We clean shopping centres, hospitals and stations under contract and run our own machines. We need an autonomous commercial floor scrubber that washes and dries hard indoor floors with the public about.

1. We take 120 machines a year. The maker should have sheet-metal, welding, machining and assembly shops, with suppliers for moulded, cast, forged and printed parts, rubber, coatings and electronics.
2. It scrubs at least 450 mm wide. On straight runs it picks up water at least 100 mm beyond that on each side, and it leaves no wet track outside in bends of 1 m radius.
3. It carries at least 60 litres of clean and 45 litres of dirty water.
4. It runs on 24 V and cleans for four hours on one charge, at an average of 720 W.
5. It travels at 1 m/s or more, and climbs and cleans 6 per cent ramps with full tanks, including their foot and crest.
6. From top speed, full, down such a ramp, it stops within 1.3 m. It detects people and meets IEC 63327.
7. It passes a 900 mm door and fits a lift car 1,100 x 1,400 mm. Staff must see over it, so 1,350 mm high at most. It weighs at most 300 kg without water.
8. It fits our docks. These need two contact plates, 115 x 18 mm, centred 345 and 376 mm above the floor, and a water inlet at 492 mm, all on the machine's centreline. The mating face leans back 6 degrees. Water comes at 0.5 bar through a flat face.
9. It also fills from a garden hose (G1/2), with no way back into the mains. One person empties it into a floor drain without tools.
10. Cleaning staff change the scrubbing tool on site with one hand tool at most.
11. With dead batteries, one person can push it away.

---

**What has to share the footprint**

The lift car and the door give me 1,400 x 900 mm. Into that go 105 litres of water at least, the batteries, a scrubbing tool, a drying tool and the wheels.

Energy comes first. 720 W at 24 V is 30 A, so four hours take 120 Ah. I choose two sealed lead-acid blocks of 12 V, 120 Ah in series, 80 kg together. Lithium would be lighter, but the 300 kg limit leaves room for lead, and the weight helps the driven wheels to grip. The blocks stand low, with their middle 100 mm ahead of the drive axle.

I budget 254 kg dry. For drive and brakes I calculate with 386 kg full, which is 120 kg of water and 12 kg in hand.

Two plain tanks stacked over the batteries would fit in height. They would need bodywork round them, though, and both would have to come off for a battery change. Instead, the clean water lies in the double wall of one body tank. It surrounds the batteries and a separate recovery tank, and its outside is the machine's outside. The recovery tank lifts out upward, and the batteries follow without the clean tank being opened.

**Keeping the tools on the floor**

For 450 mm I weigh one large disc against two small ones. Two discs would shorten the deck by about 250 mm, but they need a second drive. My layout is 1,187 mm long, so I don't need that length. One magnetic 19 inch disc it is; its bristles reach 249 mm from the axis, a track of 498 mm. It sits between the front caster and the drive wheels.

The deck's own 27.7 kg press the brush down with 272 N. With friction of 0.4 at a mean radius of 0.189 m, that takes 21 N m; the gear motor gives 24 N m at 180 rpm. Four equal links keep the deck level through 55 mm of lift. The actuator pulls with 750 N against the 272 N.

At a 6 per cent crest, the floor under the brush rises by 0.06 x 335 x 401 / 736 = 11 mm. A rigid pin would lift the machine off its wheels, so the actuator's pin runs in 34 mm slots: the lowered deck can rise 19 mm and sink 15 mm.

The squeegee trails behind the drive axle. A fixed one would be dragged sideways in bends, and a wall would lever the whole machine round by its tip. Mine turns on a kingpin, 30 degrees each way, with a centring spring and end rollers. In a bend of 1 m its blade trails at about 0.96 m radius, so its outer tip runs at 1.36 m and the brush's edge at 1.30 m. This needs 18 degrees of swing.

Lifting about 10 kg at 280 mm from the arm's pivot takes 27 N m. On the 80 mm lever that is 340 N, against the actuator's 750 N.

**Driving and stopping 386 kg**

Geared motors some 200 mm long, each with a 35 mm brake, don't fit between the wheels, whose inner faces are 444 mm apart. I therefore put direct-drive hub motors inside the 196 mm wheels. Slope and rolling resistance together need 386 x 9.81 x (0.06 + 0.02) = 303 N. With 50 N for the blades, that is 17 N m per wheel against 20 N m rated. At 117 rpm the machine does 1.2 m/s.

If the caster carried nothing, each wheel would take 1.9 kN. The axle is clamped 86 mm inboard of the tyre's middle, which gives 164 N m. On its flats, with the 8 mm bore, the section modulus is 638 mm³, so the stress is 257 MPa; tempered 42CrMo4 of this size yields at 750 MPa. Fatigue at the clamp's edge is still to be worked out. The outboard 6004 bearing sees 1.2 kN of its 5 kN static rating.

Two spring-applied brakes of 30 N m give 612 N at the tyres. Down 6 per cent, 227 N of that only holds the slope. With 0.214 s of delay, in which the slope speeds it up, the machine stops in 1.15 m from 1.2 m/s, and on the level in 0.71 m.

A lidar looks through the 28 mm slot between skirt and cowl, and its zone reaches 1.3 m beyond the bumper. Things above and below its plane are left to three depth cameras, eighteen ultrasonic sensors and a contact strip on the bumper. A two-channel safety relay takes the torque off and shuts the brakes.

**Shapes that 120 a year allow**

Rotational moulding suits the tanks and the lid in HDPE: hollow shapes with walls 5 to 6 mm thick. It asks for draft, so the battery well has 2 degrees each way from a waist where the two cores meet. The fan's 12 kPa push on each long side of the recovery tank, about 440 x 500 mm, with 2.6 kN; three ribs 18 mm deep run all round it, but their stiffness and creep aren't worked out yet.

Cowl, console and bezels are vacuum formed in ABS and trimmed on a router. Small housings are nylon powder prints, which need no tools. Frame, skirt, deck and arms are laser-cut S235, bent and welded, with sawn tube in the frame and S355 for kingpin and swing arm; the squeegee is stainless. Brush hub, wheel parts and tower posts are turned, blades are cut from rubber sheet, and lenses are printed.

I buy motors, brakes, actuators, caster, fan, pump, valves, drivers, sensors and the disc. The controller board is my own, because it joins actuators, valves, lamps and level switches on one CAN node.

**Water and wires**

Both clean-water inlets sit at 880 mm, above an overflow at 790 mm, so they end in air and nothing returns to the mains. Dirty water rises through a 38 mm hose into a basket and then the recovery tank. It leaves by a drain hose on the left, which is let down by hand.

The electrics stand on a steel bulkhead that shuts the cowl's back. Looms pass a tunnel 184 mm wide in the body tank and 44 mm holes in the frame. Each motor cable, 7 mm thick, enters through its hollow axle. The water hose to the deck bows upward, so it has slack when the deck sinks.

**Building and reaching it again**

The welded frame takes the squeegee arms, then the body tank, deck, wheels, skirt, batteries, tower, cowl, recovery tank, console and lid. Brush and squeegee come last. To change the brush, two screws on a side blade are slackened, the blade lifts off its keyholes, and fingers pull the disc off its magnets through notches in the shroud. Two hand knobs hold the squeegee.

**Against the brief**

1. Volume: met; no process here needs more than 120 a year.
2. Width: met, with 498 mm scrubbed and blades reaching 147 mm further on each side. The 1 m bend is met on paper, by 55 mm. Turning on the spot leaves water outside the squeegee, so routes must avoid it when wet.
3. Water: an estimated 69.5 litres clean and 50 dirty; to be measured.
4. Four hours: I estimate 4.2 with new batteries run to their cut-off, but the tools rise when 10 per cent is left, after 4.2 x 0.9 = 3.8. If the machine goes home at 80 per cent, it gets 3.3 hours: missed. That takes 30 x 4 / 0.8 = 150 Ah, so two lithium iron phosphate blocks of at least this capacity must replace the lead, with ballast up to the same 80 kg for grip. They must suit the docks' chargers, whose voltage the buyer has to name. Such blocks weigh about 17 kg each, so a place and a hold for some 46 kg of ballast have to be worked out too. The 720 W aren't shown: they allow the brush 300 W, but 21 N m at 180 rpm take nearly 400 W at the shaft alone, so economy mode must slow it.
5. Speed and climbing: met, with 1.2 m/s and 17 of 20 N m. At the foot of the ramp the floor rises 19 mm under the squeegee. Slots of 10 mm in the arm's lugs would allow only about 18 mm and leave the rest to the rubber. Mine are 12 mm long, which adds 2 x 360 / 80 = 9 mm at the blade, 360 mm from the arm's pivot: about 27 mm in all.
6. Stopping: 1.15 m by calculation, but over 1.3 m with brakes below 27.3 N m each, so the supplier must guarantee at least that torque. It needs friction of about 0.3 under the drive wheels, to be tested on wet floors. Braking also loads the caster, for a moment, with an estimated 170 kg. That is too much for one with a 32 mm tread, rated at 150 kg, so mine has a 40 mm tread and is rated at 200 kg. IEC 63327: to be tested. Detecting people isn't shown: the lidar needs a performance level, which the model doesn't state.
7. Size: met, at 1,187 x 794 x 1,199 mm against 1,400 x 900 x 1,350. Mass: met, at 254 of 300 kg by budget; to be weighed.
8. Dock: heights, plates and lean met; sealing to be tested. The bumper stands 38 mm ahead of the lower plate; the buyer has to say if the dock allows that.
9. Filling and emptying: met, by a G1/2 coupling, 50 mm of air (EN 1717 asks for 20) and a hose let down by hand, but about 0.3 litres stay in the sump.
10. Brush change: met, with one hex key.
11. Pushing: met with the tools raised; the brakes latch open, and rolling takes about 76 N on the level. If the power fails with the tools down, their actuators stay locked. The brush then adds 0.4 x 272 = 109 N and the blades 50 N, so it takes about 235 N; to be tested. The controller board therefore raises both tools when 10 per cent of the charge is left. During a stop the safety relay cuts the actuators off. At the same 10 per cent, but only once the stop has lasted 10 minutes, the board then switches off the converter for computer and sensors, to save charge for raising the tools after the reset; the call button switches it on again. Without the wait, a stop for a passer-by would never reset itself, because the lidar would be off too. That leaves an estimated 40 W of 100 W, so the last 12 Ah hold for about 7 hours instead of 3. A longer stop still ends with the 235 N: this stays open until the deck's actuator has a hand release.

The price of the nested tanks is the battery change. Lid, console, drain pipe and recovery tank must come off first, because there is no hatch.

**Open points**

The model below doesn't have these yet:
- lithium blocks and ballast: hold up release
- hand release on the deck's actuator: holds up release
- lidar with a stated performance level: holds up release

design.py (build123d, millimetres) builds the pieces and their assembly, and ends with product, the parts list, where each made piece names the folder of its shop programs. Part 1 of 5:

FILE: design.py
"""Autonomous floor scrubber-dryer. +x is the rear, -y the left side; the origin lies on the floor under the drive axle."""

import math
from contextlib import contextmanager
from functools import cache

from build123d import *


SUB, COMMON = Mode.SUBTRACT, Mode.INTERSECT
SIDES = (-1, 1)
X, Y, Z = Vector(1, 0, 0), Vector(0, 1, 0), Vector(0, 0, 1)
PLAN, FRONT = Plane.XY, Plane.YZ  # sketches in (x, y) rise along z, those in (y, z) run along x
SIDE = Plane.XZ  # sketches in (x, z) run toward the left side
CLEAR = {3: 3.4, 4: 4.5, 5: 5.5, 6: 6.6, 8: 9, 10: 11}  # clearance holes


# ---------------------------------------------------------------- sketching aids
def mirrored(half):
    """A closed outline from its half; corners are (u, v) or (u, v, radius), mirrored in v."""
    return [*half, *((u, -v, *r) for u, v, *r in reversed(half) if v)]


def across(half):
    """The same, mirrored in u."""
    return [*half, *((-u, v, *r) for u, v, *r in reversed(half) if u)]


def oblong(u0, u1, v0, v1, r=0):
    return [(u0, v0, r), (u1, v0, r), (u1, v1, r), (u0, v1, r)]


def shifted(corners, by, closed=True):
    """The corners of an outline whose sides have moved to their left by so much; the radii follow."""
    points, out = [Vector(c[0], c[1]) for c in corners], []
    for k, p in enumerate(points):
        before = p - points[k - 1] if closed or k else points[1] - p
        after = points[(k + 1) % len(points)] - p if closed or k + 1 < len(points) else before
        a, b = before.normalized(), after.normalized()
        q = p + Z.cross(a + b) * (by / (1 + a.dot(b)))
        turn, r = a.cross(b).Z, corners[k][2] if len(corners[k]) > 2 else 0
        out.append((q.X, q.Y, max(r - math.copysign(1, turn) * by, 0) if abs(turn) > 1e-9 else 0))
    return out


def run(corners, closed=True):
    """Lines and tangent arcs through rounded corners."""
    points, spans = [Vector(c[0], c[1]) for c in corners], []
    for k, p in enumerate(points):
        r = corners[k][2] if len(corners[k]) > 2 and (closed or 0 < k < len(points) - 1) else 0
        if not r:
            spans.append((p, None, p))
            continue
        a, b = (p - points[k - 1]).normalized(), (points[(k + 1) % len(points)] - p).normalized()
        half = math.radians(a.get_angle(b)) / 2
        spans.append((p - a * r * math.tan(half), p + (b - a).normalized() * r * (1 / math.cos(half) - 1), p + b * r * math.tan(half)))
    edges = []
    for k, (start, middle, end) in enumerate(spans):
        if middle is not None:
            edges.append(Edge.make_three_point_arc(start, middle, end))
        following = spans[(k + 1) % len(spans)][0]
        if (closed or k + 1 < len(spans)) and (following - end).length > 1e-6:
            edges.append(Edge.make_line(end, following))
    return edges


def outline(corners, inset=0):
    """A face from rounded corners, smaller all round by inset."""
    if sum(a[0] * b[1] - b[0] * a[1] for a, b in zip(corners, [*corners[1:], corners[0]])) < 0:
        corners = corners[::-1]
    return Face(Wire(run(shifted(corners, inset) if inset else corners)))


def ribbon(path, t):
    """The section of bent sheet: t thick, to the left of a path with rounded corners."""
    other = shifted(path, t, closed=False)
    ends = [Edge.make_line(path[k][:2], other[k][:2]) for k in (0, -1)]
    return Face(Wire(run(path, False) + run(other, False) + ends))


def prism(plane, shape, low, high, mode=Mode.ADD):
    """Extrudes an outline or a face from low to high along the plane's normal."""
    face = outline(shape) if isinstance(shape, list) else shape
    return extrude(plane.offset(low) * face, amount=high - low, dir=plane.z_dir, mode=mode)


def pad(plane, corners, low, high, edge=0, inset=0):
    """A prism with rounded rims, smaller all round by inset (larger, if negative)."""
    with BuildPart() as part:
        prism(plane, outline(corners, inset), low + inset, high - inset)
        if edge > inset:
            layers = part.edges().group_by(Axis(plane.origin, plane.z_dir))
            fillet(layers[0] + layers[-1], edge - inset)
    return part.part


def facing(at, way, x_dir=None):
    """A place whose z points along way."""
    way = Vector(way).normalized()
    return Location(Plane(at, x_dir or (X if abs(way.X) < 1e-6 else Z.cross(way)), way))


def rods(places, d, low, high, mode=Mode.ADD):
    """A cylinder at each place (a Location, or a point in the plan), from low to high along its z."""
    spots = [(p if isinstance(p, Location) else Pos(*p)) * Pos(0, 0, (low + high) / 2) for p in places]
    with Locations(*spots):
        Cylinder(d / 2, high - low, mode=mode)


def holes(places, d, low, high):
    rods(places, d, low, high, SUB)


def block(x0, x1, y0, y1, z0, z1, mode=Mode.ADD):
    with Locations(((x0 + x1) / 2, (y0 + y1) / 2, (z0 + z1) / 2)):
        Box(abs(x1 - x0), abs(y1 - y0), abs(z1 - z0), mode=mode)


def turned(profile, mode=Mode.ADD):
    """Revolves (radius, z) corners about z."""
    revolve(SIDE * outline(profile), Axis.Z, mode=mode)


def circle_of(count, radius, start=0):
    return [(radius * math.cos(a), radius * math.sin(a)) for a in (math.radians(start + 360 * k / count) for k in range(count))]


def both(points):
    """Points of the plan on both sides."""
    return [(x, s * y) for x, y in points for s in SIDES]


def on_side(points, y=0):
    """Places for holes along y, from (x, z) points; their z points to +y."""
    return [facing((x, y, z), Y) for x, z in points]


ORIGIN = [(0, 0)]

# ---------------------------------------------------------------- body tank: the clean water lies in its double wall
FRAME_TOP, TANK_WALL = 268, 6
TANK_FRONT, TANK_HALF = -524, 292
TANK_FOOT, TANK_DRAFT = 274, 1  # half width of the plain side wall at the frame, and its lean in degrees
TOP_AT, TOP_SLOPE = (-90, 1082), 5  # the rim under the lid
WEDGE_TIP, WEDGE_ROOT = (315, 703), (184, 796)
FILLER_D = 76
LEDGE, NEST_Y = 530, 150  # floor and half width of the recovery tank's nest
WELL_X, WELL_Y, WELL_WAIST, CORE_DRAFT = (-330, 147), 184, 700, 2  # the battery well at its waist, where the mould's two cores meet
NEST_FRONT, NEST_DRAFT = -492, 1
# A fin on each side of the lower core kisses the outer skin under the sweep's slope, so that both skins knit there and tie each other; water passes its crest below
FIN_X, FIN_HALF, FIN_CREST, FIN_TIP, KISS_GAP = -150, 12, 266, 642, 10.5
KNIT = [(-16, 2, 13), (-15.5, -28, 20), (-9, -47, 6), (4, -47, 8), (14.5, -30, 20), (14.5, 2, 12)]  # from the fin's tip: the powder bridges the crevice round the kiss so far
SPINE_HALF, SPINE_DEEP = 32, 34  # the rib up the well's rear wall, between the hoses
HOSE_X, HOSE_Y, DRAIN_Z, RECESS_Y = -460, -238, 564, -205
LEVEL_Y, LEVEL_Z, LEVEL_WALL = 246, (305, 738), 142
POCKET_X, POCKET_Y, POCKET_TOP, OUTLET_Z = -428, 195, 338, 310
FEED_OFF, FEED_LONG = 46, 70  # the outlets of strainer and tap stand so far from the wall; that of the strainer is so long
TUNNEL_Y, TUNNEL_TOP = 92, 420
TANK_BOLTS = both([(-490, 156), (-290, 246), (116, 246)])


def side_at(z):
    return TANK_FOOT - (z - FRAME_TOP) * math.tan(math.radians(TANK_DRAFT))


def rim_at(x):
    return TOP_AT[1] + (x - TOP_AT[0]) * math.tan(math.radians(TOP_SLOPE))


TANK_EDGE, TANK_REAR, WEDGE_HALF = 10, 220, 68
TANK_PLAN = mirrored([(TANK_FRONT, 310), (146, 310), (TANK_REAR, 196, 110)])
TANK_PROFILE = [(-540, FRAME_TOP), (TANK_REAR - 12, FRAME_TOP), (TANK_REAR - 12, 345, 30), (TANK_REAR + 4, 381), (TANK_REAR + 4, 700), (WEDGE_ROOT[0], 790, 20),
                (WEDGE_ROOT[0], 885), (124, 885, 14), (-10, rim_at(-10), 20), (-449, rim_at(-449), 60), (-540, 1012)]
WEDGE = [(166, WEDGE_ROOT[1] + 13, 14), (166, 462, 14), (*WEDGE_TIP, 14)]
# side reliefs: (half width, outline) at the foot and at the crown of each slope
SWEEP = [(264, [(-476, 200), (-322, 634, 180), (260, 732), (260, 200)]), (286, [(-398, 200), (-266, 562, 125), (260, 654), (260, 200)])]
WAIST = [(264, [(-436, 380), (-382, 712, 220), (131, 789), (131, 380)]), (271, [(-372, 390), (-290, 590, 145), (108, 661), (108, 390)])]
BAY = [(285.5, [(-244, 279), (-178, 508, 100), (131, 546, 34), (131, 279)]), (288, [(-194, 290), (-152, 424, 74), (118, 456, 44), (121, 290)])]
ARCH = [(280, [(-208, 200), (-146, 416, 70), (116, 446, 44), (124, 200)]), (TANK_HALF, [(-190, 200), (-134, 400, 60), (100, 428, 30), (106, 200)])]
HOSE_RECESS = [(-499, 507, 26), (-428, 507, 26), (-428, 825, 24), (-404, 857, 24), (-404, 1140, 20), (-499, 1140, 20)]
WINDOW_OUTLINE = [(-496, 230, 14), (-388, 230, 14), (-392, POCKET_TOP, 14), (-457, POCKET_TOP, 14)]  # its rear face is drafted instead of following the pane
WEDGE_UP = Vector(WEDGE_ROOT[1] - WEDGE_TIP[1], 0, WEDGE_TIP[0] - WEDGE_ROOT[0]).normalized()
FILLER = facing(Vector(WEDGE_TIP[0], 0, WEDGE_TIP[1]) + WEDGE_UP.cross(Y) * 110, WEDGE_UP)


def relief(rows, wall, slope):
    """A raised field on the left side."""
    with BuildPart() as part:
        inset = wall * math.tan(math.radians(slope / 2))
        loft([SIDE.offset(y - wall) * outline(corners, inset) for y, corners in rows], ruled=True)
    return part.part


def sharp_edges(part, least=33):
    """The edges at which two faces turn by more than least degrees."""
    normals = {}
    for face in part.faces():
        for edge in face.edges():
            normals.setdefault(edge, []).append(face.normal_at(edge @ 0.5))
    return [e for e, n in normals.items() if len(n) == 2 and n[0].get_angle(n[1]) > least]


def core(profile, section, edge, wall):
    """A drafted hollow from its side and front outlines (both anticlockwise), larger all round by wall."""
    def grown(corners):
        return [(u, v, r if any(old[2:]) else 0) for (u, v, r), old in zip(shifted(corners, -wall), corners)]
    with BuildPart() as part:
        prism(SIDE, grown(profile), -300, 300)
        prism(FRONT, grown(across(section)), -600, 300, COMMON)
        fillet(sharp_edges(part.part), edge + wall)
    return part.part


def fins(wall):
    draft = math.tan(math.radians(NEST_DRAFT))
    foot = FIN_HALF + (FIN_TIP - 200) * draft
    (y0, z0), (y1, z1) = ((y, a[1] + (FIN_X - a[0]) * (b[1] - a[1]) / (b[0] - a[0])) for y, (_, a, b, _) in SWEEP)
    slope = (y1 - y0) / (z0 - z1)
    tip = y0 + (z0 - FIN_TIP) * slope - KISS_GAP * math.hypot(1, slope)
    knee = FIN_TIP - (FIN_CREST - tip) / slope
    section = [(FIN_CREST + 2, 200), (FIN_CREST, knee, 40), (tip, FIN_TIP, 12), (0, FIN_TIP)]
    return core([(FIN_X - foot, 200), (FIN_X + foot, 200), (FIN_X + FIN_HALF, FIN_TIP + 1), (FIN_X - FIN_HALF, FIN_TIP + 1)], section, 8, wall)


@cache
def well_core(wall=0):
    rows = [(abs(z - WELL_WAIST) * math.tan(math.radians(CORE_DRAFT)), z, r) for z, r in ((200, 0), (WELL_WAIST, 300), (1200, 0))]
    profile = [*((WELL_X[1] + d, z, r) for d, z, r in rows), *((WELL_X[0] - d, z, r) for d, z, r in rows[::-1])]
    spine = [(250, 200), (250, 1200), *((WELL_X[1] - SPINE_DEEP + d, z, r) for d, z, r in rows[::-1])]
    with BuildPart() as well:
        add(core(profile, [(WELL_Y + d, z, r) for d, z, r in rows], 16, wall))
        add(core(spine, [(SPINE_HALF - d / 2, z, r) for d, z, r in rows], 14, -wall), mode=SUB)
        add(fins(wall))
    return well.part


def nest_core(wall=0):
    front, side = ((1200 - LEDGE) * math.tan(math.radians(draft)) for draft in (NEST_DRAFT, CORE_DRAFT))
    return core([(NEST_FRONT, LEDGE), (-280, LEDGE), (-280, 1200), (NEST_FRONT - front, 1200)], [(NEST_Y, LEDGE), (NEST_Y + side, 1200)], 12, wall)


@cache
def tank_skin(wall=0):
    """The outside of the body tank; with wall, the room inside it."""
    with BuildPart() as width:
        prism(FRONT, outline(across([(side_at(150), 150), (side_at(1150), 1150)]), wall), -600, 400)
        for rows, slope in ((SWEEP, 20), (ARCH, 30)):
            add([relief(rows, wall, slope), relief(rows, wall, slope).mirror(SIDE)])
    with BuildPart() as tank:
        prism(PLAN, outline(TANK_PLAN, wall), 200, 1150)
        prism(SIDE, outline(TANK_PROFILE, wall), -320, 320, COMMON)
        add(width.part, mode=COMMON)
        add(pad(SIDE, WEDGE, -WEDGE_HALF, WEDGE_HALF, 12, wall))
        fillet([e for e in sharp_edges(tank.part, 10) if abs(e.center().Y) < WEDGE_HALF + 1 and e.center().X > 164 and 450 < e.center().Z < 850], 6 + wall)
        add([well_core(wall), nest_core(wall), *(pad(*hollow, -wall) for hollow in TANK_HOLLOWS)], mode=SUB)
        fillet([e for e in sharp_edges(tank.part) if abs(e.center().Y) < SPINE_HALF + 1 and 140 < e.center().X < 166 and e.bounding_box().size.Z > 10], 8 + wall)
        kisses = [Vector(FIN_X, s * FIN_CREST, FIN_TIP) for s in SIDES]
        fillet([e for e in sharp_edges(tank.part) if min((e.center() - at).length for at in kisses) > 55], TANK_EDGE - wall)
        for rows in (WAIST, BAY):
            add([relief(rows, wall, 4), relief(rows, wall, 4).mirror(SIDE)])
        add(fins(wall), mode=SUB)
        if wall:
            prism(SIDE, [(FIN_X + u, FIN_TIP + v, r) for u, v, r in KNIT], -300, 300, SUB)
    return tank.part


TANK_HOLLOWS = [(PLAN, oblong(-560, -290, -TUNNEL_Y, TUNNEL_Y, 16), 200, TUNNEL_TOP, 14),  # tunnel for the brush motor and the looms
                (SIDE, WINDOW_OUTLINE, POCKET_Y, 330, 12),  # strainer pocket
                (SIDE, WINDOW_OUTLINE, -330, -POCKET_Y, 12),  # drain tap pocket
                *((PLAN, oblong(LEVEL_WALL, 260, s * 226, s * 330, 12), 200, 1200, 0) for s in SIDES),  # the level tubes' corners, open from end to end
                (SIDE, HOSE_RECESS, -RECESS_Y, 330, 12),  # drain hose
                (SIDE, HOSE_RECESS, -330, RECESS_Y, 12)]  # inlet hose


# ---------------------------------------------------------------- lid
LID_WALL, LID_REAR, LID_GAP, LID_EDGE = 5, -88, 4, 8
LID_TOP = 1147  # at its rear edge
RIB_Y, RIB_TOP, RIB_FRONT = (54, 132), 1183, -402


def lid_at(x):
    return LID_TOP + (x - LID_REAR) * math.tan(math.radians(TOP_SLOPE))


@cache
def lid_skin(wall=0):
    profile = [(-512, 1029), (-449, rim_at(-449) + LID_GAP, 64), (0, rim_at(0) + LID_GAP), (0, lid_at(0)), (-440, lid_at(-440), 150), (TANK_FRONT - 1, 1078)]
    with BuildPart() as lid:
        prism(SIDE, outline(profile, wall), -300, 300)
        prism(FRONT, outline(oblong(-260, 260, 900, 1300), wall), -600, 100, COMMON)
        for x, slope in ((-300, TOP_SLOPE), (-450, 20)):  # the bevel along each side follows the crown
            plane = Plane((x, 0, lid_at(x)), Y, (1, 0, math.tan(math.radians(slope))))
            prism(plane, outline(across([(400, -300), (400, -180), (120, 100)]), wall), -600, 600, COMMON)
        for s in SIDES:
            rib = [(RIB_FRONT - 24, 1090), (100, 1090), (100, RIB_TOP), (RIB_FRONT + 7, RIB_TOP, 14)]
            add(pad(SIDE, rib, *sorted(s * y for y in RIB_Y), 12, wall))
        fillet([e for e in sharp_edges(lid.part) if abs(e.center().Y) < RIB_Y[1] + 1 and -420 < e.center().X < -100 and abs(e.center().Z - lid_at(e.center().X)) < wall + 1], 16 + wall)
        block(LID_REAR - wall, 200, -300, 300, 900, 1300, SUB)
        fillet(sharp_edges(lid.part), LID_EDGE - wall)
    return lid.part


# ---------------------------------------------------------------- cowl
COWL_WALL, COWL_BACK, COWL_FOOT = 4, -531, 319
COWL_PIVOT = (-505, 897)  # above the brow, the sections fan out about this line
# height; nose x; crease y; the corner's depth behind the nose and its y; the flank's angle; radii at crease and corner
COWL_ROWS = [(295, -814, 184, 96, 281, 2.6, 16, 24), (400, -803, 192, 106, 281, 2.6, 18, 26), (490, -794, 199, 112, 279, 2.6, 24, 34), (590, -785, 203, 92, 260, 5.5, 36, 55),
             (670, -778, 203, 78, 250, 7.5, 50, 70), (745, -771, 203, 78, 250, 7.5, 50, 70), (820, -764, 203, 78, 250, 7.5, 50, 70), (866, -762, 202, 82, 249, 7.3, 54, 72)]
# degrees up from level; the nose's distance from the pivot; then as above
CROWN_ROWS = [(0, 243, 200, 72, 248, 7, 54, 72), (12, 239, 198, 75, 248, 6.6, 50, 66), (24, 233, 197, 78, 249, 6, 44, 56), (36, 222, 200, 80, 251, 5, 34, 44),
              (50, 206, 204, 78, 253, 4.2, 24, 32), (70, 195, 210, 74, 255, 3.4, 16, 22), (92, 193, 214, 72, 256, 3, 14, 18)]
NOSE_CROWN, NOSE_R = 20, 900
BAND = [(-800, 746), (-540, 801, 5), (-800, 688)]  # the slot of the light band, from the side


def cowl_path(nose, crease, depth, corner, flank, r_crease, r_corner, back):
    """A level section, from the right rear round the nose to the left rear."""
    half = [(back, corner + (back - nose - depth) * math.tan(math.radians(flank)), 0), (nose + depth, corner, r_corner), (nose + NOSE_CROWN - 4, crease, r_crease)]
    return [*half, (nose - 4, 0, NOSE_R), *((u, -v, r) for u, v, r in half[::-1])]


def eased(rows, count):
    """Evenly spaced rows on curves that pass through the given ones without overshooting."""
    rates = [[(v - u) / (b[0] - a[0]) for u, v in zip(a, b)] for a, b in zip(rows, rows[1:])]
    slopes = [rates[0], *([2 * p * q / (p + q) if p * q > 0 else 0 for p, q in zip(a, b)] for a, b in zip(rates, rates[1:])), rates[-1]]
    out = []
    for i in range(count):
        at = rows[0][0] + (rows[-1][0] - rows[0][0]) * i / (count - 1)
        k = min(sum(at >= r[0] for r in rows) - 1, len(rows) - 2)
        h = rows[k + 1][0] - rows[k][0]
        t = (at - rows[k][0]) / h
        out.append([(1 + 2 * t) * (1 - t) ** 2 * a + t * (1 - t) ** 2 * h * p + t * t * (3 - 2 * t) * b + t * t * (t - 1) * h * q for a, b, p, q in zip(rows[k], rows[k + 1], slopes[k], slopes[k + 1])])
    return out


@cache
def cowl_skin(wall=0):
    """All that the cowl encloses; with wall, the room inside it (with a negative one, a skin outside it)."""
    def section(plane, row, back):
        return plane * Face(Wire(run(shifted(cowl_path(*row, back), wall, closed=False))))
    px, pz = COWL_PIVOT
    lower = [section(PLAN.offset(z - 0.3 * wall), row, px - 12 + wall) for z, *row in eased(COWL_ROWS, 16)]
    upper = [section(Plane((px, 0, pz - 0.3 * wall * (turn == 0)), (math.cos(a := math.radians(turn)), 0, -math.sin(a)), (math.sin(a), 0, math.cos(a))), (-reach, *row), wall - 12) for turn, reach, *row in eased(CROWN_ROWS, 10)]
    with BuildPart() as cowl:
        loft(lower)
        loft([lower[-1], upper[0]], ruled=True)  # the brow
        loft(upper)
    return cowl.part


# ---------------------------------------------------------------- console
CONSOLE_WALL, CONSOLE_EDGE = 4, 16
CONSOLE_FRONT, CONSOLE_FOOT, CONSOLE_TOP, CONSOLE_REAR, CONSOLE_DRAFT = -80, 806, 1145, 198, 1.2
SCREEN_TOP, SCREEN_LEAN, SCREEN_RUN = (122, CONSOLE_TOP), 38, 244  # the sloping face: upper edge, degrees from upright, length
SCREEN_DOWN = Vector(math.sin(math.radians(SCREEN_LEAN)), 0, -math.cos(math.radians(SCREEN_LEAN)))
CHIN = [(SCREEN_TOP[0] + SCREEN_RUN * SCREEN_DOWN.X, SCREEN_TOP[1] + SCREEN_RUN * SCREEN_DOWN.Z), (CONSOLE_REAR, 896)]
CONSOLE_HALF = 275.5  # at its front edge
GRIP_BEVEL = (222, 26)  # outside this half width the sloping face falls away by so many degrees, behind the grips
CONSOLE_HEM = [(CONSOLE_FRONT, 1200), (CONSOLE_FRONT, 980, 40), (80, CONSOLE_FOOT, 60), (400, CONSOLE_FOOT), (400, 1200)]


def console_at(x):
    """Half width and height of the console, which tapers toward the rear."""
    draft = math.tan(math.radians(CONSOLE_DRAFT))
    return CONSOLE_HALF - (x - CONSOLE_FRONT) * draft, CONSOLE_TOP + (SCREEN_TOP[0] - x) * draft


@cache
def console_skin(wall=0):
    with BuildPart() as core:
        prism(SIDE, outline([(-140, 745), (CONSOLE_REAR, 760), (*CHIN[1], 30), CHIN[0], SCREEN_TOP, (-140, console_at(-140)[1])], wall), -300, 300)
        prism(PLAN, outline(mirrored([(-140, console_at(-140)[0]), (236, console_at(236)[0]), (310, 180)]), wall), 700, 1200, COMMON)
        prism(FRONT.rotated((0, 2, 0)), outline(across([(300, 700), (300, 1070), (190, 1178)]), wall), -300, 400, COMMON)
        bevel = [(y, (GRIP_BEVEL[0] - y) * math.tan(math.radians(GRIP_BEVEL[1]))) for y in (320, 120)]
        prism(Plane((SCREEN_TOP[0], 0, SCREEN_TOP[1]), Y, SCREEN_DOWN), outline(across([(320, -600), *bevel]), wall), -600, 600, COMMON)
        level = [e for e in core.edges().filter_by(Axis.Y) if e.center().Z < CHIN[0][1] - 20]
        fillet([e for e in core.edges() if e not in level and e.center().X > -130 and e.center().Z > 775], CONSOLE_EDGE - wall)
    return core.part

# ---------------------------------------------------------------- what the shells carry
BOSSES = {6: (20, 18, 12), 8: (24, 22, 15)}  # blind polyethylene bosses with a steel thread, spin-welded flush into the mouldings: diameter, length and the thread's depth
TIGHT = 0.08  # the interference of bushes and the brakes' hubs
LIP, STEM_D = 2, 12  # a grommet's flange, and the barbed stem of each water fitting
SCREEN = facing(Vector(SCREEN_TOP[0], 0, SCREEN_TOP[1]) + SCREEN_DOWN * 115, Y.cross(SCREEN_DOWN) * -1, SCREEN_DOWN)  # x runs down the slope
REAR_EYE = facing(((CHIN[0][0] + CHIN[1][0]) / 2, 0, (CHIN[0][1] + CHIN[1][1]) / 2), (CHIN[0][1] - CHIN[1][1], 0, CHIN[1][0] - CHIN[0][0]), Y)
BEZEL_SCREWS = both([(-86, 172), (86, 172)])
CUP_D, CUP_LONG, CUP_AT, BRACE_T = 22, 10.4, (-36, 1033), 4
CONSOLE_FIXINGS = [*(facing((CUP_AT[0], s * side_at(CUP_AT[1]), CUP_AT[1]), (0, s, math.tan(math.radians(TANK_DRAFT)))) for s in SIDES), *(facing((WEDGE_ROOT[0], s * 70, 850), X) for s in SIDES)]
TANK_FEET = [facing((x, y, FRAME_TOP), -Z) for x, y in TANK_BOLTS]
HOSE_CLIP, CLIP_OFF = facing((HOSE_X, RECESS_Y, 928), -Y), 19
TUBE_CLIPS = [facing((LEVEL_WALL, s * (LEVEL_Y + CLIP_OFF), 580), X, -s * Z) for s in SIDES]
LEVEL_PORTS = [facing((LEVEL_WALL, s * LEVEL_Y, z), X, way) for s in SIDES for z, way in zip(LEVEL_Z, (Z, -Z))]
# Both inlets end in the air, 50 above the level at which the overflow passes their 8 l/min
HOSE_INLET, INLET_TOP, INLET_EAR = facing((HOSE_X, -RECESS_Y, 880), Y, Z), 965, (48, 20)
OVERFLOW, OVERFLOW_D, OVERFLOW_STEM, OVERFLOW_END = facing((HOSE_X - 3, -RECESS_Y, 790), Y, -Z), 32, 25, 530
INLET_LEAD, LEAD_D = facing((TANK_FRONT, 235, 846), -X), 8  # the inlet valve's lead crosses the recess's front lip, above the water
OUTLETS = [facing((POCKET_X, s * POCKET_Y, OUTLET_Z), s * Y) for s in SIDES]
DOCK_INLET = facing((TANK_FRONT, 210, HOSE_INLET.position.Z), -X)
LEVEL_SWITCHES = {use: facing((TANK_FRONT, y, z), -X) for use, y, z in (("empty", -150, 322), ("full", -181, 737))}
DRAIN, DRAIN_BORE, DRAIN_D, DRAIN_HOSE_D, PORT_D = facing((HOSE_X, RECESS_Y, DRAIN_Z), -Y), 28, 36, 45, 16
SLEEVE_D, SLEEVE_BORE, SLEEVE_Z = 56, 50, (-57, 4)  # the drain hose's way through the double wall
HINGE_AT, HINGE_HALF, HINGE_T, LID_OPEN = (-84, 1158), 39, 5, 125
LID_UP = Rot(0, -TOP_SLOPE, 0).z_axis.direction
CONSOLE_UP = Rot(0, CONSOLE_DRAFT, 0).z_axis.direction
LID_FIXINGS = [facing((x, s * 26, lid_at(x)), LID_UP) for x in (-114, -150) for s in SIDES]
HINGE_FIXINGS = [facing((x, s * 26, console_at(x)[1]), CONSOLE_UP) for x in (-56, -20) for s in SIDES]
SIDE_EYE = [(111, 1065, 7), (141, 1065, 7), (151, 922, 7), (116, 971, 7)]
CAMERA, CAMERA_BACK, CAMERA_FLANGE, CAMERA_PLAY = (88, 24, 20), (72, 18), 4, 0.3  # a depth camera's width, height and depth, and its body behind the flange
TANK_BOSSES = {8: TANK_FEET, 6: [*CONSOLE_FIXINGS, HOSE_CLIP, HOSE_INLET * Pos(*INLET_EAR), *TUBE_CLIPS]}
TANK_PORTS = [*LEVEL_PORTS, *OUTLETS, *LEVEL_SWITCHES.values(), DOCK_INLET, HOSE_INLET]
LIP_THICK = HOSE_RECESS[0][0] - TANK_FRONT


def moulded(skin, wall, bosses):
    """A rotationally moulded shell, drilled for its bosses. The weld seals each all round, and its thread is blind."""
    with BuildPart() as shell:
        add(skin())
        add(skin(wall), mode=SUB)
        for d, places in bosses.items():
            holes(places, BOSSES[d][0], -wall - 5, 2)
    return shell.part


def make_body_tank():
    with BuildPart() as tank:
        add(moulded(tank_skin, TANK_WALL, TANK_BOSSES))
        holes([FILLER], FILLER_D, -10, 5)
        holes(TANK_PORTS, PORT_D, -9, 2)
        holes([OVERFLOW], OVERFLOW_D, -9, 2)
        holes([INLET_LEAD], LEAD_D, -LIP_THICK - 2, 2)
        holes([DRAIN], SLEEVE_D, SLEEVE_Z[0] - 6, SLEEVE_Z[1] + 2)
    return tank.part


def make_drain_sleeve():  # welded into both skins, so that the drain passes no clean water
    return ring(SLEEVE_BORE, SLEEVE_D, *SLEEVE_Z)


def make_lid():
    return moulded(lid_skin, LID_WALL, {6: LID_FIXINGS})


# recovery tank
DIRTY_X, DIRTY_Y, DIRTY_WALL, DIRTY_EDGE = (-489, -46), (144, 179), 6, 10  # narrow in the nest, wide over the batteries
DIRTY_STEP, DIRTY_FLOOR, SUMP_X = -322, 545, (-420, -350)  # the floor falls into a sump at the drain
KEEL_HALF, KEEL_LEAN, KEEL_X = 70, 28, -400  # behind the sump the floor is folded to a keel, which stiffens it against the vacuum and gathers the sludge
DIRTY_RIBS, RIB_DEEP, RIB_WIDE = (655, 765, 875), 18, 72  # they run all round, against the fan's 12 kPa
SEAL_GAP, SEAL_HIGH = 14, 20
MOUTH = oblong(-410, -125, -108, 108, 25)
RIM = Plane((0, 0, rim_at(0) + LID_GAP - SEAL_GAP), LID_UP.cross(Y) * -1, LID_UP)
FAN, SUCTION = facing((DIRTY_X[1], 62, 1000), X, Y), facing((DIRTY_X[1], -54, 1016), X, Y)
FAN_SCREWS, FAN_FLANGE, FAN_GAP, GASKET_T = both([(-66, 45), (66, 45)]), oblong(-80, 80, -60, 60, 14), 5, 7
SUCTION_HOLE, SUCTION_D, EXHAUST_D = 42, 38, 32
DIRTY_DRAIN, DRAIN_SOCKET_D = facing((HOSE_X, -DIRTY_Y[0], DRAIN_Z), -Y), 44
DRAIN_SOCKET, DRAIN_RING, DRAIN_CLIP, DRAIN_GROOVE = (-24, 2), -11, (-27.4, -24.2), 32  # along the drain, from the recovery tank's wall; the diameter under the clip
DRAIN_SEAT, DRAIN_BEND, DRAIN_NECK = (5, 37), 36, 34  # the hose's seat on the pipe, the radius at which it is hung up, and its soft neck
DIRTY_SWITCH = facing((DIRTY_X[1], -132, 947), X)  # it trips at 50 litres, before the float ball lifts
FAN_FIXINGS, INLET_SCREWS = [FAN * Pos(*p) for p in FAN_SCREWS], [(0, -36), (0, 36)]
DIRTY_BOSSES = {6: [*FAN_FIXINGS, *(SUCTION * Pos(*p) for p in INLET_SCREWS)]}
BASKET_AT, BASKET_LONG, BASKET_HOLE, BASKET_SAG = 23, 116, 41, 1.5


def recovery_plan(deep, wall):
    """A level section, deep into a rib."""
    (front, rear), (narrow, wide) = DIRTY_X, DIRTY_Y
    corners = mirrored([(front, narrow), (DIRTY_STEP - 16, narrow), (DIRTY_STEP + 16, wide), (rear, wide)])[::-1]
    return outline([(x, y, r) for (x, y, _), r in zip(shifted(corners, deep), (14, 24, 24, 14) * 2)], wall)


@cache
def recovery_skin(wall=0):
    drop, (front, rear) = LID_GAP - SEAL_GAP, DIRTY_X
    profile = [(front - 20, LEDGE), (SUMP_X[0], LEDGE, 60), (SUMP_X[1], DIRTY_FLOOR, 60), (rear + 20, DIRTY_FLOOR), (rear + 20, rim_at(rear + 20) + drop), (-445, rim_at(-445) + drop, 60), (front - 20, 1009)]
    turns = [math.tau * k / 12 for k in range(13)]
    with BuildPart() as keel:
        prism(FRONT, outline(across([*((y, DIRTY_FLOOR + (y - KEEL_HALF) * math.tan(math.radians(KEEL_LEAN))) for y in (0, 300)), (300, 1200)]), wall), -580, 0)
        prism(SIDE, outline([(-600, DIRTY_FLOOR - 100), (KEEL_X - 120, DIRTY_FLOOR - 100), (KEEL_X + 240, DIRTY_FLOOR + 200), (-600, DIRTY_FLOOR + 200)], wall), -320, 320)
        fillet(keel.edges().filter_by(lambda e: min(abs(v) for v in e % 0) > 0.1), 20 + wall)
    with BuildPart() as tank:
        low = LEDGE - 20
        for z in DIRTY_RIBS:
            rows = []
            for turn in turns:
                slope = math.atan(math.pi * RIB_DEEP / RIB_WIDE * math.sin(turn))
                deep = RIB_DEEP / 2 * (1 - math.cos(turn)) - wall * (1 - math.cos(slope))
                rows.append(PLAN.offset(z + RIB_WIDE * (turn / math.tau - 0.5) - wall * math.sin(slope)) * recovery_plan(deep, wall))
            prism(PLAN, recovery_plan(0, wall), low, z - RIB_WIDE / 2)
            loft(rows)
            low = z + RIB_WIDE / 2
        prism(PLAN, recovery_plan(0, wall), low, 1120)
        prism(SIDE, outline(profile, wall), -200, 200, COMMON)
        add(keel.part, mode=COMMON)
        fillet(sharp_edges(tank.part, 15), DIRTY_EDGE - wall)
    return tank.part


def make_recovery_tank():
    with BuildPart() as tank:
        add(moulded(recovery_skin, DIRTY_WALL, DIRTY_BOSSES))
        prism(RIM, MOUTH, -9, 3, SUB)
        holes([FAN, SUCTION], SUCTION_HOLE, -8, 2)
        holes([DIRTY_SWITCH], PORT_D, -8, 2)
        holes([DIRTY_DRAIN], DRAIN_SOCKET_D, -12, 2)
    return tank.part


def make_lid_seal():  # edge trim with a sponge bulb, which the lid squeezes from 20 to 14: it seals while the mouldings stray by 5
    with BuildPart() as seal:
        prism(PLAN, outline(MOUTH, -22), 0, SEAL_HIGH)
        prism(PLAN, outline(MOUTH), -DIRTY_WALL, 0)
        prism(PLAN, outline(MOUTH, -4), -DIRTY_WALL - 2.2, -DIRTY_WALL - 0.2)
        prism(PLAN, outline(MOUTH), -DIRTY_WALL - 1, -DIRTY_WALL)
        prism(PLAN, outline(MOUTH, 3), -10, SEAL_HIGH, SUB)
    return seal.part


def make_basket():  # it hangs on the inlet by its end walls, and comes off forward and out through the mouth
    t, r, half, floor = 1, 1.5, 42, -66
    with BuildPart() as basket:
        prism(SIDE, ribbon([(-BASKET_LONG, 28), (-BASKET_LONG, floor, r + t), (0, floor, r + t), (0, 28)], t), 4 - half, half - 4)
        prism(FRONT, ribbon([(-half, -8), (-half, floor, r + t), (half, floor, r + t), (half, -8)], t), 4 - BASKET_LONG, -4)
        with BuildSketch(PLAN.offset(floor)) as floor_slots:
            with Locations((-BASKET_LONG / 2, 0)), GridLocations(8, 1, 12, 1):
                SlotOverall(60, 3, rotation=90)
        extrude(floor_slots.sketch, amount=t, mode=SUB)
        with BuildSketch(SIDE) as wall_slots:
            with Locations((-BASKET_LONG / 2, floor / 2 - 2)), GridLocations(8, 1, 12, 1):
                SlotOverall(36, 3, rotation=90)
        extrude(wall_slots.sketch, amount=half, both=True, mode=SUB)
        holes([facing((0, 0, 0), -X)], BASKET_HOLE, -1, BASKET_LONG + 1)
    return basket.part


def make_fan_gasket():  # closed-cell sponge; 250 N squeeze it from 7 to the spacers' 5
    return ring(58, 100, 0, GASKET_T)


def make_fan_housing():
    with BuildPart() as fan:
        prism(PLAN, FAN_FLANGE, FAN_GAP, 9)
        turned([(20, 5), (60, 5), (60, 9), (70, 16), (70, 66, 6), (44, 70), (44, 150, 8), (0, 150), (0, 100), (5.1, 100), (5.1, 58), (64, 58), (64, 20), (20, 20)])
        rods([facing((0, -50, 40), -Y)], EXHAUST_D, 0, 50)  # for a hose of 32 bore
        holes([facing((0, -50, 40), -Y)], EXHAUST_D - 3, 0, 50)
        holes(ORIGIN, 40, 0, 20)
        holes([(0, 0, 0)], 128, 20, 58)
        holes(FAN_SCREWS, CLEAR[6], 0, 10)
        holes([facing((x, y, 130), (x, y, 0)) for x, y in circle_of(10, 44)], 12, -4, 2)
    return fan.part


def make_fan_impeller():
    with BuildPart() as wheel:
        turned([(0, 50), (61, 50), (61, 53), (5, 53), (5, 100), (0, 100)])
        with Locations((0, 0, 38)), PolarLocations(40, 9):
            Box(40, 1.5, 25, rotation=(0, 0, 30))
    return wheel.part


def stem(d, long=9):
    """A fitting's stem, with the barb that holds it behind its grommet."""
    turned([(0, -long - 4), (d / 2 - 0.5, -long - 4), (d / 2 + 0.6, -long), (d / 2, -long), (d / 2, LIP), (0, LIP)])


def make_float_cage():  # should the level switch fail, its ball shuts the fan's inlet
    r = SUCTION_D / 2
    with BuildPart() as cage:
        turned([(0, -30), (r, -30), (r, LIP), (r + 0.6, LIP), (r - 0.5, FAN_GAP - 0.5), (0, FAN_GAP - 0.5)])
        rods([facing((0, 30, -45), -Y)], 62, 0, 86)
        holes([facing((0, 30, -45), -Y)], 57, 3, 83)
        holes(ORIGIN, SUCTION_D - 4, -35, FAN_GAP)
        for y in (-22, -34, -46):
            block(-40, 40, y - 4, y + 4, -62, -28, SUB)
    return cage.part


def make_suction_spigot():  # its end is shut, and its window throws water and litter down into the basket
    r, tip = SUCTION_D / 2, -BASKET_AT - BASKET_LONG - 1
    with BuildPart() as spigot:
        turned([(0, tip - 8), (r - 3, tip - 8), (r + 0.8, tip - 2), (r + 0.8, tip), (r, tip), (r, 28), (r + 0.8, 28), (r - 0.5, 36), (0, 36)])  # the bead at its tip keeps the basket on
        prism(PLAN, oblong(-24, 24, -46, 46, 14), LIP, 8)
        rods(INLET_SCREWS, 18, 0, LIP)
        holes(INLET_SCREWS, CLEAR[6], 0, 8)
        holes(ORIGIN, SUCTION_D - 5, tip + 6, 36)
        prism(SIDE, oblong(-14, 14, tip + 6, -BASKET_AT - 24, 8), 0, r + 1, SUB)
    return spigot.part


def make_level_switch():  # a reed contact in the stem, and a magnet in the hinged float
    with BuildPart() as switch:
        stem(STEM_D)
        rods(ORIGIN, 20, LIP, 6)
        block(-2, 2, -4, 4, -20, -13)
        rods(ORIGIN, STEM_D - 1, -56, -20)
    return switch.part


def make_filler_cap():
    with BuildPart() as cap:
        r = FILLER_D / 2
        turned([(0, -14), (r - 1, -14), (r + 1.5, -8), (r + 0.5, -TANK_WALL), (r + 0.5, 0), (r + 6, 0), (r + 6, 3, 2), (r - 5, 3), (r - 7, -10), (0, -10)])
        block(-r + 4, r - 4, -4, 4, -11, 3)
    return cap.part


def make_drain_socket():
    r, (low, high) = DRAIN_D / 2 + 0.15, DRAIN_SOCKET
    with BuildPart() as socket:
        turned([(r, low), (DRAIN_SOCKET_D / 2, low), (DRAIN_SOCKET_D / 2, high), (r + 1.2, high), (r, high - 3.5)])
    return socket.part


def make_drain_pipe():  # its collar and its clip lock it in the recovery tank's socket, with the O-ring halfway in; it may swivel
    r, groove, (foot, end), (clip, back) = DRAIN_D / 2, DRAIN_GROOVE / 2, DRAIN_SEAT, DRAIN_CLIP
    collar = DRAIN_SOCKET[1] + 0.2
    with BuildPart() as pipe:
        turned([(0, clip - 6), (r - 1.5, clip - 6), (r, clip - 3), (r, clip), (groove, clip), (groove, back), (r, back), (r, DRAIN_RING - 2), (r - 2.2, DRAIN_RING - 2), (r - 2.2, DRAIN_RING + 2), (r, DRAIN_RING + 2),
                (r, collar), (r + 3, collar), (r + 3, foot), (r, foot), (r, end - 7), (r + 0.8, end - 7), (r + 0.8, end - 4), (r - 0.5, end), (0, end)])
        holes(ORIGIN, DRAIN_BORE, clip - 6, end)
    return pipe.part


def make_drain_clip():  # it is pushed on inside the recovery tank, through the mouth
    r, t = DRAIN_GROOVE / 2, DRAIN_CLIP[1] - DRAIN_CLIP[0] - 0.2
    with BuildPart() as clip:
        rods(ORIGIN, DRAIN_GROOVE + 14, 0, t)
        prism(PLAN, oblong(0, 52, -13, 13, 12), 0, t)
        holes(ORIGIN, DRAIN_GROOVE + 0.3, 0, t)
        prism(PLAN, mirrored([(0, r - 0.75), (-7, r - 0.75), (-26, r + 6)]), 0, t, SUB)
        holes([(39, 0)], 18, 0, t)
    return clip.part


def make_drain_hose():  # it is limp from the port on: let down, its mouth hangs 430 below the port, and the neck is pinched to meter the flow
    r, bore, neck, top = DRAIN_HOSE_D / 2, DRAIN_D / 2, DRAIN_NECK / 2, 1000
    knee = Pos(0, DRAIN_BEND, 0) * facing((0, 0, DRAIN_Z), -Y)
    with BuildPart() as hose:
        turned([(bore, DRAIN_Z + DRAIN_BEND), (r, DRAIN_Z + DRAIN_BEND), (r, 817), (r + 3, 817), (r + 3, 862), (r - 1, 862), (neck, 908, 100), (neck, 946), (r, 952), (r, top),
                (bore, top), (bore, 956), (neck - 3, 948), (neck - 3, 908, 100), (bore, 862)])
        revolve(Plane(knee) * Face(Wire.make_circle(r), [Wire.make_circle(bore)]), Axis((0, DRAIN_BEND, DRAIN_Z + DRAIN_BEND), -X), 90)
        add(knee * ring(DRAIN_D, DRAIN_HOSE_D, HOSE_Y + DRAIN_BEND + DIRTY_Y[0] + DRAIN_SEAT[0], 0))
    return hose.part


def make_drain_clamp():  # low enough to pass the sleeve
    r = DRAIN_HOSE_D / 2
    with BuildPart() as clamp:
        turned(oblong(r - 0.3, r + 0.4, -4.5, 4.5))
        block(r, r + 1.4, -5, 5, -3, 3)
    return clamp.part


def make_hose_clamp():
    r = DRAIN_HOSE_D / 2
    with BuildPart() as clamp:
        turned(oblong(r - 0.3, r + 0.5, -4.5, 4.5))
        rods([facing((r + 4, 0, 0), Y)], 8, -10, 10)
    return clamp.part


def make_drain_cap():
    with BuildPart() as cap:
        turned([(22.5, 0), (24.5, 0), (25, 16), (28, 18), (28, 74, 3), (0, 74), (0, 48), (21.5, 48), (21.5, 6)])
        for z in (40, 66):
            block(26, 54, -3, 3, z, z + 3)  # tether
        block(51, 54, -3, 3, 40, 69)
    return cap.part


def make_hose_clip():  # it spans the recess; its screw lies behind the hose
    z, front, rear = HOSE_CLIP.position.Z, HOSE_RECESS[0][0] + 1.5, HOSE_RECESS[3][0] - 1.5
    with BuildPart() as clip:
        prism(PLAN, [(front, RECESS_Y, 12), (rear, RECESS_Y, 12), (rear, HOSE_Y - 7, 3), (front, HOSE_Y - 7, 3)], z - 18, z + 18)
        holes([(HOSE_X, HOSE_Y)], DRAIN_NECK + 0.4, z - 20, z + 20)
        holes([HOSE_CLIP], CLEAR[6], 0, 8)
        holes([HOSE_CLIP], 13, 6, 30)
    return clip.part


LEVEL_OFF, LEVEL_D = 21, 16


def make_level_tube():
    return ring(LEVEL_D - 4, LEVEL_D, 0, LEVEL_Z[1] - LEVEL_Z[0] - 24)


def make_inlet_valve():  # its coil is switched with the dock's fill valve, so the full switch shuts both
    riser, top = facing((0, 0, LEVEL_OFF), X), INLET_TOP - HOSE_INLET.position.Z
    with BuildPart() as valve:
        stem(STEM_D)
        rods(ORIGIN, 20, LIP, LEVEL_OFF)
        rods([riser], 24, -12, top - 12)
        rods([riser], 21, top - 12, top)
        prism(PLAN, oblong(-8, 28, 8, 46, 4), 6, 38)  # coil
        prism(PLAN, oblong(INLET_EAR[0] - 10, INLET_EAR[0] + 10, -8, INLET_EAR[1] + 9, 4), 0, 4)
        block(INLET_EAR[0] - 10, INLET_EAR[0] + 10, -6, 6, 4, LEVEL_OFF)
        holes([INLET_EAR], CLEAR[6], 0, 4)
        holes([riser], 9, 0, top)
        holes(ORIGIN, 9, -13, LEVEL_OFF + 4)
    return valve.part


def make_overflow_elbow():
    r, leg = OVERFLOW_STEM / 2, facing((0, 0, LEVEL_OFF), X)
    with BuildPart() as elbow:
        stem(OVERFLOW_STEM)
        turned([(0, LIP), (r + 3, LIP), (r + 3, LEVEL_OFF + r + 3, 10), (0, LEVEL_OFF + r + 3)])
        rods([leg], OVERFLOW_STEM + 5, 0, 20)
        rods([leg], OVERFLOW_STEM + 1, 20, 48)  # the hose is stretched over it
        rods([leg], OVERFLOW_STEM + 2, 40, 44)
        holes([leg], OVERFLOW_STEM - 5, 0, 48)
        holes(ORIGIN, OVERFLOW_STEM - 4, -13, LEVEL_OFF + 8)
    return elbow.part


def make_overflow_hose():  # it ends open, above the foot of the recess
    return ring(OVERFLOW_STEM, OVERFLOW_STEM + 6, 20, OVERFLOW.position.Z - OVERFLOW_END)


def make_inlet_coupling():
    with BuildPart() as coupling:
        turned([(10.5, -12), (15, -12, 2), (15, 14), (12, 20), (12, 40), (15, 46), (15, 60, 2), (8, 60), (8, 40), (4, 36), (4, 0), (10.5, 0)])
    return coupling.part


def make_level_elbow():
    with BuildPart() as elbow:
        stem(STEM_D)
        turned([(0, LIP), (10, LIP), (10, LEVEL_OFF + 10, 8), (0, LEVEL_OFF + 10)])
        leg = facing((0, 0, LEVEL_OFF), X)
        rods([leg], 17, 0, 12)
        rods([leg], LEVEL_D - 3, 12, 30)  # the tube is stretched over it
        rods([leg], LEVEL_D - 2, 23, 26)
        holes([leg], 8, 0, 30)
        holes(ORIGIN, 9, -13, LEVEL_OFF + 4)
    return elbow.part


def make_tube_clip():
    tube = facing((0, -CLIP_OFF, LEVEL_OFF), X)
    with BuildPart() as clip:
        prism(PLAN, oblong(-7, 7, tube.position.Y - 5, 8, 3), 0, 4)
        block(-7, 7, tube.position.Y - 3, tube.position.Y + 3, 4, LEVEL_OFF)
        rods([tube], LEVEL_D + 6, -7, 7)
        holes([tube], LEVEL_D + 0.4, -7, 7)
        holes(ORIGIN, CLEAR[6], 0, 4)
    return clip.part

def make_strainer():  # the bowl unscrews toward the window; the barbed outlet reaches through the frame
    with BuildPart() as strainer:
        stem(STEM_D)
        rods(ORIGIN, 18, LIP, 36)
        turned([(0, 34), (16, 34, 3), (16, 56), (19, 56), (19, 64), (17, 64), (17, 84, 6), (0, 84)])
        outlet = facing((0, 0, FEED_OFF), -Y)
        rods([outlet], 10, 0, FEED_LONG)
        rods([outlet], 11.2, FEED_LONG - 7, FEED_LONG - 3)
        rods([facing((0, 0, 20), Y)], 10, 0, 14)  # tap
        block(-14, 14, 14, 18, 17, 23)
        holes(ORIGIN, 8, -13, FEED_OFF + 4)
        holes([outlet], 7, 0, FEED_LONG)
    return strainer.part


def make_drain_tap():
    with BuildPart() as tap:
        stem(STEM_D)
        turned([(0, LIP), (14, LIP), (14, 56, 4), (0, 56)])
        rods([facing((0, 0, FEED_OFF), Y)], 14, 0, 36)
        block(-4, 4, -20, -12, 16, 24)
        block(-6, 6, -23, -20, 14, 66)
        holes(ORIGIN, 8, -13, 14)
    return tap.part


PANE = [(-474, 279, 4), (-378, 279, 4), (-364, 334, 6), (-455, 334, 6)]
PANE_Y, HOOD_MAGNETS = 287, [(-462, -249), (-404, -249)]  # the hood pulls off the frame by hand


def make_strainer_hood():
    with BuildPart() as hood:
        prism(SIDE, outline(PANE, -7), 266, PANE_Y + 3)
        loft([SIDE.offset(PANE_Y + 3) * outline([(-459, 338), (-358, 338), (-358, 345), (-459, 345)]), SIDE.offset(270) * outline([(-461, 338), (-348, 338), (-388, 366), (-402, 366)])])
        add(tank_skin().moved(Pos(0, -0.6, 0)), mode=SUB)
        block(-490, -340, -272, -200, 325, 400, SUB)
        for x, y in HOOD_MAGNETS:
            block(x - 8, x + 8, -284, y + 8, FRAME_TOP, FRAME_TOP + 12)
        prism(SIDE, outline(PANE, 3), 262, 300, SUB)
        prism(SIDE, outline(PANE, -0.2), PANE_Y, 300, SUB)
        holes(HOOD_MAGNETS, 10.2, FRAME_TOP, FRAME_TOP + 3)
    return hood.part


def make_strainer_pane():
    with BuildPart() as pane:
        prism(SIDE, PANE, PANE_Y, PANE_Y + 3)
    return pane.part


def hinge_leaf(up, fixings, knuckles):
    axis = facing((HINGE_AT[0], 0, HINGE_AT[1]), Y)
    seat = Plane((fixings[0].position + fixings[1].position) / 2, Y.cross(up), up)
    reach, heel = (seat.to_local_coords(place.position).X for place in (axis, fixings[-1]))
    with BuildPart() as leaf:
        prism(seat, oblong(heel - math.copysign(10, reach), reach - math.copysign(10, reach), -HINGE_HALF, HINGE_HALF, 2), 0, HINGE_T)
        for y0, y1 in knuckles:
            rods([axis], 16, y0, y1)
            prism(seat, oblong(reach * 0.5, reach - math.copysign(2, reach), y0, y1), 1.5, 7)
        holes(fixings, CLEAR[6], -1, 8)
    return leaf.part, axis


def make_hinge_base():
    leaf, axis = hinge_leaf(CONSOLE_UP, HINGE_FIXINGS, [(-HINGE_HALF, -16), (16, HINGE_HALF)])
    with BuildPart() as base:
        add(leaf)
        rods([axis], 9, -20, 20)
    return base.part


def make_hinge_leaf():
    leaf, axis = hinge_leaf(LID_UP, LID_FIXINGS, [(-15.8, 15.8)])
    with BuildPart() as moving:
        add(leaf)
        holes([axis], 9, -20, 20)
    return moving.part


# ---------------------------------------------------------------- the console and its fittings
SCREEN_HOLE = oblong(-66, 66, -188, 188, 12)
CAMERA_HOLE = oblong(-CAMERA[0] / 2, CAMERA[0] / 2, -CAMERA[1] / 2, CAMERA[1] / 2, 8)
CAMERA_SEAT = oblong(-CAMERA_BACK[0] / 2, CAMERA_BACK[0] / 2, -CAMERA_BACK[1] / 2, CAMERA_BACK[1] / 2, 5)
BEZEL_HIGH, BEZEL_WALL, BEZEL_SIZE, BEZEL_DRAFT = 46, 3, (112, 218), 4
DISPLAY_HOLE, REAR_LENS = oblong(-72, 72, -116, 116, 8), (90, 0)
SWITCHES, SWITCH_HOLE = {"stop": (42, -162), "key": (-40, -162), "start": (42, 162), "call": (-40, 162)}, 22.3
KEY_NOTCH = oblong(-1.8, 1.8, 8, 13.8, 1.1)  # for the key switch's lug
DEVICES = {use: SCREEN * Pos(*at, BEZEL_HIGH) for use, at in SWITCHES.items()}
BEZEL_SIDES = [facing((-68, s * (BEZEL_SIZE[1] - 20 * math.tan(math.radians(BEZEL_DRAFT))), 20), (0, s, math.tan(math.radians(BEZEL_DRAFT)))) for s in SIDES]

GRIP_AT, GRIP_LEGS = 90, 60  # down the slope from the signal lamp; half the span of its screws
GRIP_OPENING, GRIP_BAR, GRIP_BRACKET_T = (100, 38), 22, 3
GRIP_SCREWS = [side * Pos(GRIP_AT + s * GRIP_LEGS, 0) for side in BEZEL_SIDES for s in SIDES]
BEACON_AT, BEACON_Y = (112, 1177), 100
BEACON_LEAD = (107, BEACON_Y + 12)
POD_SCREWS, POD_FLOOR = [(-19, 971.5), (-10, 962), (69, 876.5), (78, 867)], 10
BEAM_X, TONGUE_HALF = (-36, 28), 100  # the steel under the console
BEAM = Plane((CUP_AT[0], 0, console_at(CUP_AT[0])[1] - CONSOLE_WALL), Y, Y.cross(CONSOLE_UP))  # the roof's inside, over the side cups


def make_console():
    with BuildPart() as console:
        add(console_skin())
        prism(SIDE, CONSOLE_HEM, -300, 300, COMMON)
        add(console_skin(CONSOLE_WALL), mode=SUB)
        prism(SIDE, SIDE_EYE, -300, 300, SUB)
        prism(Plane(SCREEN), SCREEN_HOLE, -7, 2, SUB)
        prism(Plane(REAR_EYE), outline(CAMERA_HOLE, -CAMERA_PLAY), -7, 2, SUB)
        holes(CONSOLE_FIXINGS, CUP_D + 0.5, 0, 20)
        holes([*(SCREEN * Pos(*p) for p in BEZEL_SCREWS), *HINGE_FIXINGS], CLEAR[6] + 0.4, -7, 2)
        holes(pod_screws(-1) + pod_screws(1), 2.8, -7, 2)
        holes([BEACON_LEAD], 6, CONSOLE_TOP - 8, CONSOLE_TOP + 2)
    return console.part


def console_side(s):
    """The plane of the console's wall, in which x and z keep their values."""
    draft = math.tan(math.radians(CONSOLE_DRAFT))
    return Plane((0, s * console_at(0)[0], 0), (1, -s * draft, 0), (-s * draft, -1, 0))


def pod_screws(s):
    """Places on the console's wall that face outward."""
    plane = console_side(s)
    return [facing(plane.from_local_coords(p), plane.z_dir * -s) for p in POD_SCREWS]


def make_hinge_beam():  # an arch from one side cup to the other, on which the lid's hinge is screwed
    foot, knee = (BEAM.origin.Z - z for z in (CUP_AT[1] - 22, 1094))
    half = [(side_at(BEAM.origin.Z - drop) + BRACE_T + 0.05, -drop, 2 * BRACE_T) for drop in (foot, knee)] + [(212, 0, 2 * BRACE_T)]
    with BuildPart() as beam:
        prism(BEAM, ribbon(across(half), BRACE_T), *BEAM_X)
        holes(CONSOLE_FIXINGS[:2], 9, -1, 6)
        holes(HINGE_FIXINGS, 6, -10, 0)
    return beam.part


def make_console_frame():  # it takes the grips' load from the bezel's spacers to the hinge beam and the rear cups
    start = BEAM.from_local_coords((0, 0, BEAM_X[1]))
    roof = (start.X, console_at(start.X)[1])
    *inside, chin = shifted([roof, (*SCREEN_TOP, CONSOLE_EDGE + 0.5), (*CHIN[0], CONSOLE_EDGE + 0.5), CHIN[1]], -CONSOLE_WALL, closed=False)
    x = WEDGE_ROOT[0] + BRACE_T
    knee = (x, chin[1] + (x - chin[0]) * (CHIN[0][1] - CHIN[1][1]) / (CHIN[0][0] - CHIN[1][0]), BRACE_T)
    with BuildPart() as frame:
        prism(SIDE, ribbon([(start.X, start.Z), *inside[1:], knee, (x, 832)], -BRACE_T), -TONGUE_HALF, TONGUE_HALF)
        prism(Plane(SCREEN), oblong(-98, 98, -208, 208, 12), -CONSOLE_WALL - BRACE_T, -CONSOLE_WALL)
        prism(Plane(SCREEN), outline(SCREEN_HOLE, 3), -10, 0, SUB)
        prism(Plane(REAR_EYE), outline(CAMERA_SEAT, -CAMERA_PLAY), -10, 0, SUB)
        prism(Plane(BEAM.origin, BEAM.z_dir, CONSOLE_UP), oblong(50, 124, -70, 70, 12), -10, 2, SUB)
        holes([SCREEN * Pos(*p) for p in BEZEL_SCREWS], 6, -10, 0)
        holes(CONSOLE_FIXINGS[2:], 9, -1, 6)
    return frame.part


def make_left_pod():
    base = [(-68, 992, 8), (4, 1022, 30), (46, 1006, 30), (138, 901, 20), (96, 819, 8)]
    crown = [(-54, 987, 6), (-4, 1004, 20), (18, 992, 20), (112, 880, 14), (92, 834, 6)]
    plane = console_side(-1)
    with BuildPart() as pod:
        prism(plane, base, 0.1, 1.2)
        loft([plane.offset(1.2) * outline(base), plane.offset(14) * outline(crown)])
        loft([plane.offset(0.1) * outline(base, 14), plane.offset(7) * outline(base, 22)], mode=SUB)
        prism(plane, [(-34, 972, 5), (-16, 984, 5), (93, 868, 5), (76, 852, 5)], POD_FLOOR, 15, SUB)
        prism(plane, [(-5, 952, 2), (0, 956, 2), (58, 893, 2), (53, 889, 2)], 9, 13)
        rods(pod_screws(-1), 9, 0.1, 8)
        holes(pod_screws(-1), 3.8, 0, POD_FLOOR)
    return pod.part


def make_right_pod():
    with BuildPart() as pod:
        add(make_left_pod().mirror(SIDE))
    return pod.part


def make_side_window():
    with BuildPart() as window:
        prism(PLAN, outline(SIDE_EYE, 0.2), 0, 3)
    return window.part


def make_rear_window():
    with BuildPart() as window:
        prism(PLAN, oblong(-78, 78, -19, 19, 8), 0, 3)
    return window.part
